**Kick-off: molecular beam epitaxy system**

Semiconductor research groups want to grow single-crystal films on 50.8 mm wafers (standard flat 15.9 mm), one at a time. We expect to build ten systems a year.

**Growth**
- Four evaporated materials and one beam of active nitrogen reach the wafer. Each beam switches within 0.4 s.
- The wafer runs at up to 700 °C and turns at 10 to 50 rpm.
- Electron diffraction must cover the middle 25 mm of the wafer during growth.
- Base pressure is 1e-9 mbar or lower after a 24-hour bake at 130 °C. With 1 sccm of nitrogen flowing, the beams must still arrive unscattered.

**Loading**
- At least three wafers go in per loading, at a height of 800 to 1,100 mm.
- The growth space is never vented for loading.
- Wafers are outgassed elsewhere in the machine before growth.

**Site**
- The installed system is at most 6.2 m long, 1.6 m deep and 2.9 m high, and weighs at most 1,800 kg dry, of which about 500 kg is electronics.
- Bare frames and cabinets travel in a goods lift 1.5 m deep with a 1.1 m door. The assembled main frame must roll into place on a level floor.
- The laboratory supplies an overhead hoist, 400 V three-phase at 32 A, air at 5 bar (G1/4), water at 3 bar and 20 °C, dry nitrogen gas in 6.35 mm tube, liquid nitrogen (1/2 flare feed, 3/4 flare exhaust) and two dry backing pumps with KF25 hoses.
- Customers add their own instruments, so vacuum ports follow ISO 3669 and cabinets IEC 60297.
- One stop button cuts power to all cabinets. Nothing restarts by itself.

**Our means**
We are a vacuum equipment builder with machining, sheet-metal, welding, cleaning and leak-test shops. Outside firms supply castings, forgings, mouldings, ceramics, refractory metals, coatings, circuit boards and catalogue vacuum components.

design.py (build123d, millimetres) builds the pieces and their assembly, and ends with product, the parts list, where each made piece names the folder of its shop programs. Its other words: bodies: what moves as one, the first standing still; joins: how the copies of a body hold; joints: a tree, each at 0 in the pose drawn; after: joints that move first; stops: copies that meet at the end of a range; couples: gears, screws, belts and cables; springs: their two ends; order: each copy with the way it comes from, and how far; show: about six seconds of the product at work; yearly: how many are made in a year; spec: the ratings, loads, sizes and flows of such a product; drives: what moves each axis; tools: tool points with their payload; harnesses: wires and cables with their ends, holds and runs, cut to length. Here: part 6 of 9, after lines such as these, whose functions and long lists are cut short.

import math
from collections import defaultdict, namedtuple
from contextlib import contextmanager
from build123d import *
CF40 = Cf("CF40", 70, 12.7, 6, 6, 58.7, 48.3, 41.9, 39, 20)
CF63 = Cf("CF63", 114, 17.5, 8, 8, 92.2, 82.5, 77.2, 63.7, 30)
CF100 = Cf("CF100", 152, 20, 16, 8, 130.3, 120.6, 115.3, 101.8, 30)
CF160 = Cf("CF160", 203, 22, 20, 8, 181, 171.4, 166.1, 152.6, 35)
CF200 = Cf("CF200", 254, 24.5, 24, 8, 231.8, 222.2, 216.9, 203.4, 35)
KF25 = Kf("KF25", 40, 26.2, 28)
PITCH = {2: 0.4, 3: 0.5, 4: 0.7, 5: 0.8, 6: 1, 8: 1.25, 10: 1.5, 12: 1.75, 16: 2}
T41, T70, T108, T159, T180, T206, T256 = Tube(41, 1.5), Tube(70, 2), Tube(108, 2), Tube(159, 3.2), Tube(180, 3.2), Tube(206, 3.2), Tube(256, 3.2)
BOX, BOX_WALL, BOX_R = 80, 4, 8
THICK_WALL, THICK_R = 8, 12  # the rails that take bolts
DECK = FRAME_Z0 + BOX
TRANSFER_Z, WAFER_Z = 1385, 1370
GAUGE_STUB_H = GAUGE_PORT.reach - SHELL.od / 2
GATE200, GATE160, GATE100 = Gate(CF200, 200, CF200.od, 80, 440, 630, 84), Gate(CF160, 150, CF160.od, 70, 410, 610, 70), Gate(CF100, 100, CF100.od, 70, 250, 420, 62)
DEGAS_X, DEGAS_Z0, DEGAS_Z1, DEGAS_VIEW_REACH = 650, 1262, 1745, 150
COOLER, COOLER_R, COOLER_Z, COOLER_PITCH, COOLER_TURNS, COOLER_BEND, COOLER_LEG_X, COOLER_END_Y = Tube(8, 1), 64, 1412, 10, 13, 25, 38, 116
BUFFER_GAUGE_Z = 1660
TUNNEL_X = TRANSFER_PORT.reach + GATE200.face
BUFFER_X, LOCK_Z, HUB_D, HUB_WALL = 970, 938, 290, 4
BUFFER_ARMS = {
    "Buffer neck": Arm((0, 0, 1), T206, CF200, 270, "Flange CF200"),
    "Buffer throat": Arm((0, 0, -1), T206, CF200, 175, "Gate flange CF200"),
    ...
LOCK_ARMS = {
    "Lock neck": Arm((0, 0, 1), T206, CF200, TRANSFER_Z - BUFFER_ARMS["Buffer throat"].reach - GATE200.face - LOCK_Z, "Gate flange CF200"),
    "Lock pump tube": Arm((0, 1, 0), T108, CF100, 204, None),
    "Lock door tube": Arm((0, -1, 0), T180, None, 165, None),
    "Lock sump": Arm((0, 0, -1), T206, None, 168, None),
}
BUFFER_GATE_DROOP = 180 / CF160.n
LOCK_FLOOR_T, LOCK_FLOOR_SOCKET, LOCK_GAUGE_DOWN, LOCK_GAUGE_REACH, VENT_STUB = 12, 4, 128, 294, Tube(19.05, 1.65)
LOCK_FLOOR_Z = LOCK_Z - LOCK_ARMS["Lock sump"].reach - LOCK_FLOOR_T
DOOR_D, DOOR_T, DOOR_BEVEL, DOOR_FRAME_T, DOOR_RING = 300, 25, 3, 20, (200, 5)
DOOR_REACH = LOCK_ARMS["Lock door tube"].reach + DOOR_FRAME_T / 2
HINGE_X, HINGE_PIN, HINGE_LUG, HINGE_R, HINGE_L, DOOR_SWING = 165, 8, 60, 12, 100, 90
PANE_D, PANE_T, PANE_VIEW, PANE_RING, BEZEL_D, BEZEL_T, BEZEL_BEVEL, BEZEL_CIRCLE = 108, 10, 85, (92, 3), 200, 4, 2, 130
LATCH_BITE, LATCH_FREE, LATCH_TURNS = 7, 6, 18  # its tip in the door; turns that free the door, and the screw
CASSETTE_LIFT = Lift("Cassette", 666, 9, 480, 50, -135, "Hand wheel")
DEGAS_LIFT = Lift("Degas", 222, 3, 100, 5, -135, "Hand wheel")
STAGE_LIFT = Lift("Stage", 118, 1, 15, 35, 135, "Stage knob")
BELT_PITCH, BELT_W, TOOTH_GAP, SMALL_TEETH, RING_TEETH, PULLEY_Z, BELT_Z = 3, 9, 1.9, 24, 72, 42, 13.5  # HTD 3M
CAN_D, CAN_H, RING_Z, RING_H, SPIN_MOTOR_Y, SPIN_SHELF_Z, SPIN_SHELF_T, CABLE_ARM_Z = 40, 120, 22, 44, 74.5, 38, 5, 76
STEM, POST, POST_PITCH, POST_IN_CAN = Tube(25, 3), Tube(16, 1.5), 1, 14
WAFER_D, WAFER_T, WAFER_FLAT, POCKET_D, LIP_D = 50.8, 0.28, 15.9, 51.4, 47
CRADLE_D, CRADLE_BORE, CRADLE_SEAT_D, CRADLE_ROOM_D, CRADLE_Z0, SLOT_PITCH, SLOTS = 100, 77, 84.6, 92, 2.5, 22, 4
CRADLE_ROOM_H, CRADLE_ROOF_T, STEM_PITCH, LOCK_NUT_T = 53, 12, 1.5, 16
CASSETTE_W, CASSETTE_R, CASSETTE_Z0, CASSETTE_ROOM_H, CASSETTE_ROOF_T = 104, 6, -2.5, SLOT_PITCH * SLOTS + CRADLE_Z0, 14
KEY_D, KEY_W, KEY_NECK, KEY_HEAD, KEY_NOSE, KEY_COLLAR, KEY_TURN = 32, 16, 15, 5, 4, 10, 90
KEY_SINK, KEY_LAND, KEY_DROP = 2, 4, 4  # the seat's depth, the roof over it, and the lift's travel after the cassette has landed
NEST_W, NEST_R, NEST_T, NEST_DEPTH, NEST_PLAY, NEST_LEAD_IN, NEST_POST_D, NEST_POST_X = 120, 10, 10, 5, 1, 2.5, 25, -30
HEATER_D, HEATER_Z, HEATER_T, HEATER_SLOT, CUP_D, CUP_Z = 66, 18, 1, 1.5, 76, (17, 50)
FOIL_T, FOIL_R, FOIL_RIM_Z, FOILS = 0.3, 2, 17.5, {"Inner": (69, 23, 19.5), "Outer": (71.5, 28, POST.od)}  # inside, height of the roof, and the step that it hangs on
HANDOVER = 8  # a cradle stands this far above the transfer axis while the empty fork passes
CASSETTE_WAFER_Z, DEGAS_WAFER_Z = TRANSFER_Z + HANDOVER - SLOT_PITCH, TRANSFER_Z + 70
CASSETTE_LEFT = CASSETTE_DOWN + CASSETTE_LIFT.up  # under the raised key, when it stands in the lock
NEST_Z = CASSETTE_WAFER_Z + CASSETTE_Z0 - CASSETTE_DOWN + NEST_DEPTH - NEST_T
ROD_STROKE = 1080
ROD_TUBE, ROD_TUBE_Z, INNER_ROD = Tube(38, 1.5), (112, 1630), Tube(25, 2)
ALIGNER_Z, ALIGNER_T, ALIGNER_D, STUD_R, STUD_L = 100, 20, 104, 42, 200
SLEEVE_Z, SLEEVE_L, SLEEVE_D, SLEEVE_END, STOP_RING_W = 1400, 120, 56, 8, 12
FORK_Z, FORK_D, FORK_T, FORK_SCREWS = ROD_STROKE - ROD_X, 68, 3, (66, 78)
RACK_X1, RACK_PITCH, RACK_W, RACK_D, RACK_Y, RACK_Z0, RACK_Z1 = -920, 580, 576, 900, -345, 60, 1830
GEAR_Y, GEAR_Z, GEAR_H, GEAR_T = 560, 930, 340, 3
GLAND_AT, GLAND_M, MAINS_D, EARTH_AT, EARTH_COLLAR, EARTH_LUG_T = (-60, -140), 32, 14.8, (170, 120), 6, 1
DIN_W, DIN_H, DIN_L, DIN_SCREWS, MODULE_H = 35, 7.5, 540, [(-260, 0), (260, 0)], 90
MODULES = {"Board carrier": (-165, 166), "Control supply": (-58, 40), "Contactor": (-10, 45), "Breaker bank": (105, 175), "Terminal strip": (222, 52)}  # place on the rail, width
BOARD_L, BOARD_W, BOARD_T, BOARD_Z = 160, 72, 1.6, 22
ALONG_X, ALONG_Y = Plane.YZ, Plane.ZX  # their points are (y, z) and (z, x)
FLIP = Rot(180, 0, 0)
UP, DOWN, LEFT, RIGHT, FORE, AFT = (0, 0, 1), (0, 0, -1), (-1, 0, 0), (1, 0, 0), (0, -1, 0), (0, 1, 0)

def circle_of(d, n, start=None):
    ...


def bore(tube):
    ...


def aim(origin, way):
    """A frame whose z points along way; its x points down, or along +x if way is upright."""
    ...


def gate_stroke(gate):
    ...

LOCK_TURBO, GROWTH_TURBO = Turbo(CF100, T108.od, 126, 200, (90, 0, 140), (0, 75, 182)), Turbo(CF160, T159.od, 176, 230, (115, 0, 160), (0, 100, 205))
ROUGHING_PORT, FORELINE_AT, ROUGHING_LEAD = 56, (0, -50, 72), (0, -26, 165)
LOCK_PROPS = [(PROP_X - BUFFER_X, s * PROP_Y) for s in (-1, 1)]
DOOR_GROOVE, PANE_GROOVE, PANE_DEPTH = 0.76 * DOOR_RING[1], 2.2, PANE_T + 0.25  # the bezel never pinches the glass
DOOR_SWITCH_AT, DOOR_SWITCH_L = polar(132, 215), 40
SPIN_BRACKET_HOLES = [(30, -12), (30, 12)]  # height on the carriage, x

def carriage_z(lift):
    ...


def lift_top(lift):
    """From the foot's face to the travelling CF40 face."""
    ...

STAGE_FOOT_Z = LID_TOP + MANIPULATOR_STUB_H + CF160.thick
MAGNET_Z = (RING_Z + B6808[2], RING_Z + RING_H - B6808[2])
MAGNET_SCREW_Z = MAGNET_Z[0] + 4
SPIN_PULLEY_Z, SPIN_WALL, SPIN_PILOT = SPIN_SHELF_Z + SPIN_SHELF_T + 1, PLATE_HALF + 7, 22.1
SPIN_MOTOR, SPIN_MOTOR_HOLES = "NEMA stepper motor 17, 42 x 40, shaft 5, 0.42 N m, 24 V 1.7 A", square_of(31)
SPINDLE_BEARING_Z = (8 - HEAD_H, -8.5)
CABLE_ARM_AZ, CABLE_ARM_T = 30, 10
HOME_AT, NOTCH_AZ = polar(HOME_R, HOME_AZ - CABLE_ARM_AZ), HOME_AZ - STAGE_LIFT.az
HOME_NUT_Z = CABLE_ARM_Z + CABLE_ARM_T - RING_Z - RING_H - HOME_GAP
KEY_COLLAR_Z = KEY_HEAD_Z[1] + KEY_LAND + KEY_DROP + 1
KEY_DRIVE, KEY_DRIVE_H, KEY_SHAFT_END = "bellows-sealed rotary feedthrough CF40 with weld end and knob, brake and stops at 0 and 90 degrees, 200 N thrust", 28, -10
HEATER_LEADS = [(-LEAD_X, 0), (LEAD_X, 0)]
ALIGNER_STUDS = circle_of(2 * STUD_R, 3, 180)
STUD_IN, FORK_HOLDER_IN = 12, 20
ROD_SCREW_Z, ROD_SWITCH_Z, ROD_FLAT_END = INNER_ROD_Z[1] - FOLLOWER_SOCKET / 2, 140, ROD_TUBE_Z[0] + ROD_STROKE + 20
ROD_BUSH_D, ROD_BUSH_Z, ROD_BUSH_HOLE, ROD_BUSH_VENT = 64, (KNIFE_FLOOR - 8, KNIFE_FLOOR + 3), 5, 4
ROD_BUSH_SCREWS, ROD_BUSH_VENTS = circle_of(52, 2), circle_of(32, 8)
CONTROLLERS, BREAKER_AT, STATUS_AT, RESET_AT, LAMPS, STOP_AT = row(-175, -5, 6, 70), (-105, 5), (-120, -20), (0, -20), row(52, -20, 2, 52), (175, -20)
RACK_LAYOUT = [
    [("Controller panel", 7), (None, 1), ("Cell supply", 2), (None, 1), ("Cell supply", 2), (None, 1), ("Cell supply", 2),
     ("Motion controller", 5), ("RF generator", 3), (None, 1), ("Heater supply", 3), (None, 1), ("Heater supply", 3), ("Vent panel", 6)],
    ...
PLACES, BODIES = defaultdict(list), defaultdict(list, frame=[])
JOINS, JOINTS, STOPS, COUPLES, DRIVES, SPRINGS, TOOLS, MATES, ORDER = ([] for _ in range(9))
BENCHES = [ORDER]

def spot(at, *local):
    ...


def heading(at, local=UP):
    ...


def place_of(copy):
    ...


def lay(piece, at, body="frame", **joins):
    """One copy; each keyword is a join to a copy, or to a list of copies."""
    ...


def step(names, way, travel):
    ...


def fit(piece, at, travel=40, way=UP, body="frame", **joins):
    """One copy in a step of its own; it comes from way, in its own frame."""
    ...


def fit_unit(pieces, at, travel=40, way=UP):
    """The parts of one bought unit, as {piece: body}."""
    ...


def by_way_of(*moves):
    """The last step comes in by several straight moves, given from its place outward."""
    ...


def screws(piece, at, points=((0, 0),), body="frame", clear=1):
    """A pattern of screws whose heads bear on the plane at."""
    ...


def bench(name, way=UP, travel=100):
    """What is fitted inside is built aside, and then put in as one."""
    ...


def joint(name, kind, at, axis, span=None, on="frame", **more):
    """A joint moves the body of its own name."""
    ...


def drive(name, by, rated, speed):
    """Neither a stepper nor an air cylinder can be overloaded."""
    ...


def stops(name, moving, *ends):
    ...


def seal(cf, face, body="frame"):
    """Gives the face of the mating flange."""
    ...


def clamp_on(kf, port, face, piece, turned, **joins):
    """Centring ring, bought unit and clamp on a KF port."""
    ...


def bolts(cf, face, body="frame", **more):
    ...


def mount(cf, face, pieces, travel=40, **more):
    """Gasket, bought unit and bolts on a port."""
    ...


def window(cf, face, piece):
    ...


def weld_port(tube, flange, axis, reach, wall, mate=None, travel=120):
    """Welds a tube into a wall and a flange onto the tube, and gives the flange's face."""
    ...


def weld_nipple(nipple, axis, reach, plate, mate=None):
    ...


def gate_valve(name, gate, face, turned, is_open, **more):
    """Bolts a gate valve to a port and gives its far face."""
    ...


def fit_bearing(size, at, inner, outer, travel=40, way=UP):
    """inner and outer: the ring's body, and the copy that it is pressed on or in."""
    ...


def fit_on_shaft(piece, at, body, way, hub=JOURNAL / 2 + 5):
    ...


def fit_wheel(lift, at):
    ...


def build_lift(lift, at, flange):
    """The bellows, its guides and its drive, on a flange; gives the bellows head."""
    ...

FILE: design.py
def fit_heater(lift, cup, top, wafer):
    at, body = wafer * Rot(0, 0, lift.az), f"{lift.name.lower()} lift"
    insulator = fit(f"{lift.name} insulator", top, 840, DOWN, body)
    fit(cup, wafer, 60, DOWN, body)
    with bench(f"{lift.name.lower()} shields", DOWN, 40):
        bush = fit("Shield bush", wafer, body=body)
        for which in FOILS:
            fit(f"{which} heat shield", wafer, body=body, rests=bush)
    JOINS.append([insulator, bush, "rests"])
    fit("Wafer heater", at, 30, DOWN, body)
    screws("Heater screw", at * Pos(0, 0, HEATER_Z) * FLIP, HEATER_LEADS, body, 25)


def fit_cradle(wafer, body):
    fit("Cradle lock nut", wafer * Pos(0, 0, CRADLE_ROOM_H + CRADLE_ROOF_T), 70, DOWN, body)
    return fit("Cradle", wafer, 70, DOWN, body)


def load_platen(at, holder, body):
    with bench(f"platen {len(PLACES['Platen']) + 1}"):
        fit("Wafer", at, body=body, rests=fit("Platen", at, body=body, rests=holder))
    by_way_of((0, 0, HANDOVER), (CRADLE_D, 0, 0))


def build_manipulator(face):
    at = Pos(0, 0, STAGE_FOOT_Z) * Rot(0, 0, STAGE_LIFT.az)
    top, wafer, stage, spin, motor_body = at * Pos(0, 0, lift_top(STAGE_LIFT)), Pos(0, 0, WAFER_Z), "stage lift", "wafer rotation", "rotation motor"
    seal(CF160, face)
    with bench("manipulator", UP, 450):
        head = build_lift(STAGE_LIFT, at, fit("Manipulator flange", face))
        with bench("spindle", UP, 700):
            spindle = fit("Spindle", top, body=spin)
            for z, way, travel in zip(SPINDLE_BEARING_Z, (DOWN, UP), (620, 80)):
                fit_bearing(6805, top * Pos(0, 0, z), (spin, spindle), (stage, None), travel, way)
                if way == DOWN:
                    fit("Bearing spacer", top, 120, body=stage)
        fit("Bearing keeper", top, 80, body=stage)
        inner = fit("Inner rotary magnet", top, body=spin)
        screws("Set screw", top * ALONG_X.offset(STEM.od / 2 + 5).location, [(0, MAGNET_SCREW_Z)], spin)
        fit("Gasket CF40", top, 70, body=stage)
        with bench("heater post", UP, 800):
            can = fit("Rotary can", top, body=stage)
            fit("Heater post", top, 130, DOWN, stage)
            socket = fit("Stage feedthrough", top * Pos(0, 0, CAN_H), 820, body=stage, weld=can)
            step([lay("Stage lead", top * Pos(*p), stage, crimp=socket) for p in HEATER_LEADS], DOWN, 820)
        bolts(CF40, top, stage)
        with bench("drive ring", UP, 300):
            pulley = fit("Drive ring", top * Rot(0, 0, NOTCH_AZ), body=spin)
            fit("Outer rotary magnet", top, 50, body=spin, glue=pulley, magnet=inner)
            fit_bearing(6808, top * Pos(0, 0, RING_Z), (stage, can), (spin, pulley), way=DOWN)
            fit_bearing(6808, top * Pos(0, 0, MAGNET_Z[1]), (stage, can), (spin, pulley))
        fit("Spin motor bracket", top, way=AFT, body=stage)
        screws("Screw M5x16", at * Pos(0, 0, carriage_z(STAGE_LIFT)) * ALONG_Y.offset(SPIN_WALL).location, SPIN_BRACKET_HOLES, stage)
        motor_at = top * Pos(0, SPIN_MOTOR_Y)
        motor = fit_unit({"Spin motor": stage, "Spin motor shaft": motor_body}, motor_at * Pos(0, 0, SPIN_SHELF_Z), 26, DOWN)
        screws("Screw M3x8", motor_at * Pos(0, 0, SPIN_SHELF_Z + SPIN_SHELF_T), SPIN_MOTOR_HOLES, stage)
        driver = fit_on_shaft("Spin pulley", motor_at * Pos(0, 0, SPIN_PULLEY_Z) * Rot(0, 0, 90), motor_body, UP, 7.5)
        band = lay("Spin belt", top * Pos(0, 0, SPIN_PULLEY_Z + BELT_Z) * Rot(0, 0, 90), stage)
        BENCHES[-1].append({"put": [band], "in_place": "wound"})  # the endless belt goes on with its pulleys
        arm = top * Pos(0, 0, CABLE_ARM_Z) * Rot(0, 0, CABLE_ARM_AZ - STAGE_LIFT.az)
        fit("Cable arm", arm, 240, body=stage)
        screws("Set screw", arm * aim((-CAN_D / 2 - 5, 0, CABLE_ARM_T / 2), LEFT), body=stage, clear=6)
        fit("Home sensor", arm * Pos(*HOME_AT, CABLE_ARM_T - HOME_NUT_Z), 25, body=stage)
        fit_wheel(STAGE_LIFT, at)
        holder = fit_cradle(wafer, spin)
        fit_heater(STAGE_LIFT, "Heater cup", top, wafer)
        load_platen(wafer, holder, spin)
    bolts(CF160, face)
    joint(spin, "hinge", top, UP, on=stage)
    joint(motor_body, "hinge", motor_at * Pos(0, 0, SPIN_SHELF_Z), UP, on=stage)
    COUPLES.append({"follows": motor_body, "drive": spin, "between": [driver, pulley], "belt": band})
    drive(spin, motor, 0.6, 360)
    TOOLS.append({"on": holder, "at": spot(wafer), "payload_kg": 0.3})
    MATES.append(["Platen-1", f"wafer pocket {WAFER_D}", spot(wafer), list(UP)])


def fit_degas_stage(top):
    body, wafer = "degas lift", Pos(DEGAS_X, 0, DEGAS_WAFER_Z)
    with bench("degas stem", UP, 1100):
        cap = fit("Degas cap", top, body=body)
        fit("Degas stem", top, 20, DOWN, body, weld=cap)
        socket = fit("Degas feedthrough", top * Pos(0, 0, CF40.thick), 700, body=body, weld=cap)
        step([lay("Degas lead", top * Pos(*p), body, crimp=socket) for p in HEATER_LEADS], DOWN, 700)
    bolts(CF40, top, body)
    holder = fit_cradle(wafer, body)
    fit_heater(DEGAS_LIFT, "Degas cup", top, wafer)
    TOOLS.append({"on": holder, "at": spot(wafer), "payload_kg": 0.3})


def fit_cassette(top):
    """The cassette hangs on the key by its weight, until the lift sets it down in the lock."""
    lift, turning, body, wafer = "cassette lift", "cassette key", "cassette", Pos(BUFFER_X, 0, CASSETTE_WAFER_Z)
    with bench("cassette stem", UP, 1100):
        case, shaft = fit_unit({"Key feedthrough": lift, "Key shaft": turning}, top)
        key = fit("Cassette key", wafer, 20, DOWN, turning, weld=fit("Cassette stem", top, 20, DOWN, turning, weld=shaft))
    bolts(CF40, top, lift)
    holder = fit("Cassette", wafer, body=body)
    by_way_of((0, 0, 1), (0, 0, -60))  # tipped up out of its seat, turned a quarter and drawn down
    BENCHES[-1][-1] |= {"turn": {"at": spot(wafer, 1500, 0, CASSETTE_ROOM_H), "axis": list(AFT), "angle": 0.1}, "lead": 360 / KEY_TURN, "at": spot(wafer)}
    way_down = {"lock gate": gate_stroke(GATE200)}
    joint(turning, "hinge", top * Pos(0, 0, KEY_DRIVE_H / 2), UP, (0, KEY_TURN), on=lift, after=way_down | {lift: -CASSETTE_LIFT.down, body: -KEY_DROP}, holds_by=[case, shaft])
    stops(turning, shaft, (0, case), (KEY_TURN, case))
    joint(body, "slide", wafer * Pos(0, 0, KEY_COLLAR_Z), DOWN, (-KEY_DROP - 1, CASSETTE_LEFT), on=lift, after=way_down | {turning: KEY_TURN, lift: CASSETTE_LIFT.up}, comes_out=True, holds_by=[key, holder])
    stops(body, holder, (-KEY_DROP - 1, key))
    TOOLS.append({"on": key, "at": spot(wafer), "payload_kg": 2.5 + 0.3 * SLOTS})


def build_side_lift(lift, face, fit_stem):
    """The degassing stage or the cassette, on its lid."""
    at, body = face * Pos(0, 0, CF200.thick) * Rot(0, 0, lift.az), f"{lift.name.lower()} lift"
    top = at * Pos(0, 0, lift_top(lift))
    seal(CF200, face)
    with bench(f"{body} on its lid", UP, 320):
        build_lift(lift, at, fit("Lift lid", face))
        seal(CF40, top, body)
        fit_stem(top)
        fit_wheel(lift, at)
    bolts(CF200, face)


# ---------------------------------------------------------------- buffer, lock and rod
def weld_arms(arms, centre, ball):
    """Gives each arm's flange face, or its tube if it has no flange."""
    out = {}
    for name, arm in arms.items():
        axis = aim(centre, arm.way) * Rot(0, 0, BUFFER_GATE_DROOP * (name == "Buffer pump tube"))
        if arm.flange:
            out[name] = weld_port(name, arm.flange, axis, arm.reach, ball)
        else:
            out[name] = weld_nipple(name, axis, arm.reach, ball) if arm.cf else fit(name, axis, weld=ball)
    return out


def build_buffer(face):
    """Gives the faces for the lock, the cassette lift and the rod."""
    seal(CF200, face)
    centre, degas = (BUFFER_X, 0, TRANSFER_Z), (DEGAS_X, 0, TRANSFER_Z)
    with bench("buffer vessel", RIGHT):
        faces = weld_arms(BUFFER_ARMS, centre, fit("Buffer hub", Pos(*centre)))
        shell = fit("Degas shell", Pos(DEGAS_X, 0), 100, LEFT, weld=faces["Tunnel"])
        weld_port("Degas gate tube", "Tunnel flange", aim(degas, LEFT), DEGAS_X - TUNNEL_X, shell)
        sight = weld_port("Degas view tube", "Flange CF63", aim(degas, FORE), DEGAS_VIEW_REACH, shell)
        fit("Degas coil", Pos(DEGAS_X, 0), weld=shell)
        by_way_of((0, COOLER_R + COOLER.od / 2 + 1 - bore(T206) / 2, 0), (0, 0, DEGAS_Z1 - TRANSFER_Z))
        gauge = weld_nipple("Gauge nipple", aim((DEGAS_X, 0, BUFFER_GAUGE_Z), AFT), T206.od / 2 + GAUGE_STUB_H, shell)
        fit("Degas floor", Pos(DEGAS_X, 0, DEGAS_Z0), way=DOWN, weld=shell)
        fit("Flange CF200", Pos(DEGAS_X, 0, DEGAS_Z1) * FLIP, 20, DOWN, weld=shell)
        lock_face = gate_valve("lock gate", GATE200, faces["Buffer throat"], -90, False)
        window(CF63, sight, "Viewport CF63")
        mount(CF40, gauge, ["Buffer gauge"])
        window(CF200, faces["Buffer window tube"], "Viewport CF200")
        pump_face = gate_valve("buffer pump gate", GATE160, faces["Buffer pump tube"], 180, True)
        seal(CF160, pump_face)
        fit("Buffer ion pump", pump_face * Rot(0, 0, -BUFFER_GATE_DROOP), 60)
        bolts(CF160, pump_face)
    bolts(CF200, face)
    return lock_face, faces["Buffer neck"], faces["Buffer rod tube"]


def build_lock_pump(port, sump):
    """The turbopump keeps running behind its gate while the lock is vented, and then roughed past it."""
    face = seal(CF100, gate_valve("lock pump gate", GATE100, port, 180, True))
    hose = fit("Roughing hose", aim((BUFFER_X, 0, LOCK_Z - LOCK_GAUGE_DOWN), AFT), weld=sump)
    with bench("lock pump", AFT, 40):
        outlet = aim(spot(face, *LOCK_TURBO.outlet), DOWN)
        valve = clamp_on(KF25, fit("Turbopump", face), outlet, "Roughing valve", 0, crimp=hose)  # a compression fitting
    bolts(CF100, face)
    MATES.append(["Lock pump tube-1", "CF100 flange", spot(port), heading(port)])
    MATES.append([valve, "KF25 flange", spot(place_of(valve), *FORELINE_AT), list(AFT)])


def build_lock(face):
    centre, floor_at = (BUFFER_X, 0, LOCK_Z), Pos(BUFFER_X, 0, LOCK_FLOOR_Z)
    at = aim(centre, FORE) * Pos(0, 0, DOOR_REACH) * Rot(0, 0, 90)
    seal(CF200, face)
    with bench("lock vessel", DOWN):
        arms = weld_arms(LOCK_ARMS, centre, fit("Lock hub", Pos(*centre)))
        gauge = weld_port("Lock gauge tube", "Flange CF40", aim((BUFFER_X, 0, LOCK_Z - LOCK_GAUGE_DOWN), RIGHT), LOCK_GAUGE_REACH, arms["Lock sump"], CF40)
        with bench("lock floor", DOWN, 150):
            floor = fit("Lock floor", floor_at, weld=arms["Lock sump"])
            post = fit("Nest post", Pos(BUFFER_X + NEST_POST_X, 0), weld=floor)
        fit("Cassette nest", Pos(BUFFER_X, 0, NEST_Z), DOOR_REACH + NEST_W, FORE, weld=post)
        fit("Vent valve", floor_at * FLIP, weld=floor)
        frame = fit("Door frame", at, weld=arms["Lock door tube"])
        clevis = fit("Door clevis", at, way=RIGHT, weld=frame)
        fit("Latch block", at, way=LEFT, weld=frame)
        build_lock_pump(arms["Lock pump tube"], arms["Lock sump"])
    bolts(CF200, face, out=29)
    for number, (x, y) in enumerate(LOCK_PROPS, 1):
        with bench(f"lock prop {number}", LEFT, 60):
            fit("Lock prop", Pos(BUFFER_X + x, y, DECK))
            fit("Jack screw", floor_at * Pos(x, y) * FLIP, way=DOWN)
    screws("Bolt M10x25", Pos(BUFFER_X, 0, DECK - THICK_WALL) * FLIP, LOCK_PROPS, clear=BOX)
    mount(CF40, gauge, ["Lock gauge"])
    fit("Door switch", at * Pos(*DOOR_SWITCH_AT) * FLIP)
    by_way_of(heading(at, (0, 0, -DOOR_FRAME_T - 2)), heading(at, DOOR_SWITCH_AT))

    fit("Door ring", at * Pos(0, 0, -DOOR_GROOVE / 2))
    with bench("glazed door", heading(at)):
        door = fit("Door", at, body="door")
        fit("Pane ring", at * Pos(0, 0, DOOR_T - PANE_DEPTH - PANE_GROOVE / 2), body="door")
        fit("Door pane", at * Pos(0, 0, DOOR_T - PANE_DEPTH), body="door")
        fit("Door bezel", at * Pos(0, 0, DOOR_T), body="door")
        screws("Screw M4x10", at * Pos(0, 0, DOOR_T + BEZEL_T), circle_of(BEZEL_CIRCLE, 4), "door")
    hinge = at * Pos(HINGE_X, 0, DOOR_T / 2) * Rot(-90, 0, 0)
    fit("Hinge pin", hinge * Pos(0, 0, -HINGE_L / 2), HINGE_L + 5, DOWN, press=clevis)
    latch = at * aim((LATCH_BITE - DOOR_D / 2, 0, DOOR_T / 2), LEFT)
    fit("Latch screw", latch, body="door latch")
    joint("door latch", "screw", latch * Pos(0, 0, 15), UP, (0, 360 * LATCH_TURNS), pitch=PITCH[10], comes_out=True)
    joint("door", "hinge", hinge, UP, (0, DOOR_SWING), after={"lock pump gate": -gate_stroke(GATE100), "door latch": 360 * LATCH_FREE}, holds_by="hand")
    stops("door", door, (0, frame), (DOOR_SWING, clevis))


def build_rod(face):
    rod, flat = "transfer rod", Rot(0, -90, 0)
    seal(CF160, face)
    with bench("rod on its flange", RIGHT, 200):
        plate = fit("Aligner plate", face)
        tube = fit("Rod tube", face, weld=plate)
        fit("Rod end cap", face * Pos(0, 0, ROD_TUBE_Z[1]), weld=tube)
        folds = fit("Aligner bellows", face * Pos(0, 0, CF160.thick), way=DOWN, weld=plate)
        with bench("aligner studs", LEFT, 150):
            fit("Rod flange", face, weld=folds)
            step([lay("Aligner stud", face * Pos(*p, CF160.thick - STUD_IN + STUD_L)) for p in ALIGNER_STUDS], RIGHT, 20)
            step([lay("Nut M8", face * Pos(*p, ALIGNER_Z) * FLIP) for p in ALIGNER_STUDS], RIGHT, 130)
        step([lay("Nut M8", face * Pos(*p, ALIGNER_Z + ALIGNER_T)) for p in ALIGNER_STUDS], RIGHT, 100)
        with bench("inner rod", LEFT, 1700):
            inner = fit("Inner rod", face, body=rod)
            fit("Fork holder", face, 30, DOWN, rod, weld=inner)
            fit("Rod marker", face, 1540, body=rod)
            follower = fit("Inner rod magnet", face, 90, body=rod)
            screws("Short set screw", face * ALONG_X.offset(INNER_ROD.od / 2 + 4).location, [(0, ROD_SCREW_Z)], rod)
        fit("Rod bush", face, 120, DOWN)
        screws("Vented screw", face * Pos(0, 0, ROD_BUSH_Z[0]) * FLIP, ROD_BUSH_SCREWS)
        fork = fit("Fork", face * Pos(0, 0, FORK_Z) * flat, body=rod)
        screws("Screw M4x10", face * Pos(-FORK_T / 2, 0, FORK_Z) * flat, [(x, 0) for x in FORK_SCREWS], rod)
        fit("Rod switch", face * Pos(0, 0, ROD_SWITCH_Z), 1580, clamp=tube)
        front = fit("Stop ring", face * Pos(0, 0, SLEEVE_Z - ROD_STROKE - STOP_RING_W), 1420, clamp=tube)
        with bench("magnet sleeve", RIGHT, 320):
            fit("Rod sleeve", face, body=rod)
            fit("Outer rod magnet", face, 110, body=rod, magnet=follower)
            ends = [fit("Sleeve bush", end, 20, DOWN, rod) for end in (face * Pos(0, 0, SLEEVE_Z), face * Pos(0, 0, SLEEVE_Z + SLEEVE_L) * FLIP)]
        rear = fit("Stop ring", face * Pos(0, 0, SLEEVE_Z + SLEEVE_L), 200, clamp=tube)
    bolts(CF160, face)
    joint(rod, "slide", face * Pos(0, 0, SLEEVE_Z), DOWN, (0, ROD_STROKE), after=ROD_WAY_CLEAR, holds_by="hand")
    stops(rod, ends[1], (0, rear))
    stops(rod, ends[0], (ROD_STROKE, front))
    TOOLS.append({"on": fork, "at": spot(face, 0, 0, FORK_Z), "payload_kg": 0.3})


ROD_WAY_CLEAR = {"transfer gate": gate_stroke(GATE200), "cassette lift": CASSETTE_LIFT.up, "stage lift": TRANSFER_Z + HANDOVER - WAFER_Z}


# ---------------------------------------------------------------- racks
def rack_x(number):
    return RACK_X1 - RACK_W / 2 - (len(RACK_LAYOUT) - number) * RACK_PITCH


PANEL_DEVICES = {
    "Controller panel": [("Temperature controller", CONTROLLERS)],
    "Mains panel": [("Main breaker", [BREAKER_AT])],
    "Interlock panel": [("Status display", [STATUS_AT]), ("Reset button", [RESET_AT]), ("Pilot lamp", LAMPS), ("Stop button", [STOP_AT])],
}


def build_switchgear(walls):
    at = Plane((rack_x(2), RACK_Y + GEAR_Y, GEAR_Z), LEFT, AFT).location
    plate = fit("Switchgear plate", at, 1100, AFT, weld=walls)
    fit("Earth stud", at * Pos(*EARTH_AT), weld=plate)
    fit("Mains gland", at * Pos(*GLAND_AT))
    rail = fit("DIN rail", at)
    for x, y in DIN_SCREWS:
        screws("Button screw M6x12", at * Pos(x, y, 1))
        by_way_of(heading(at, (0, 0, 30)), heading(at, (-x / 2, 0, 0)))
    carrier, *_ = [fit(name, at * Pos(x, 0), snap=rail) for name, (x, _) in MODULES.items()]
    fit("Interlock board", at * Pos(MODULES["Board carrier"][0], 0, BOARD_Z), snap=carrier)
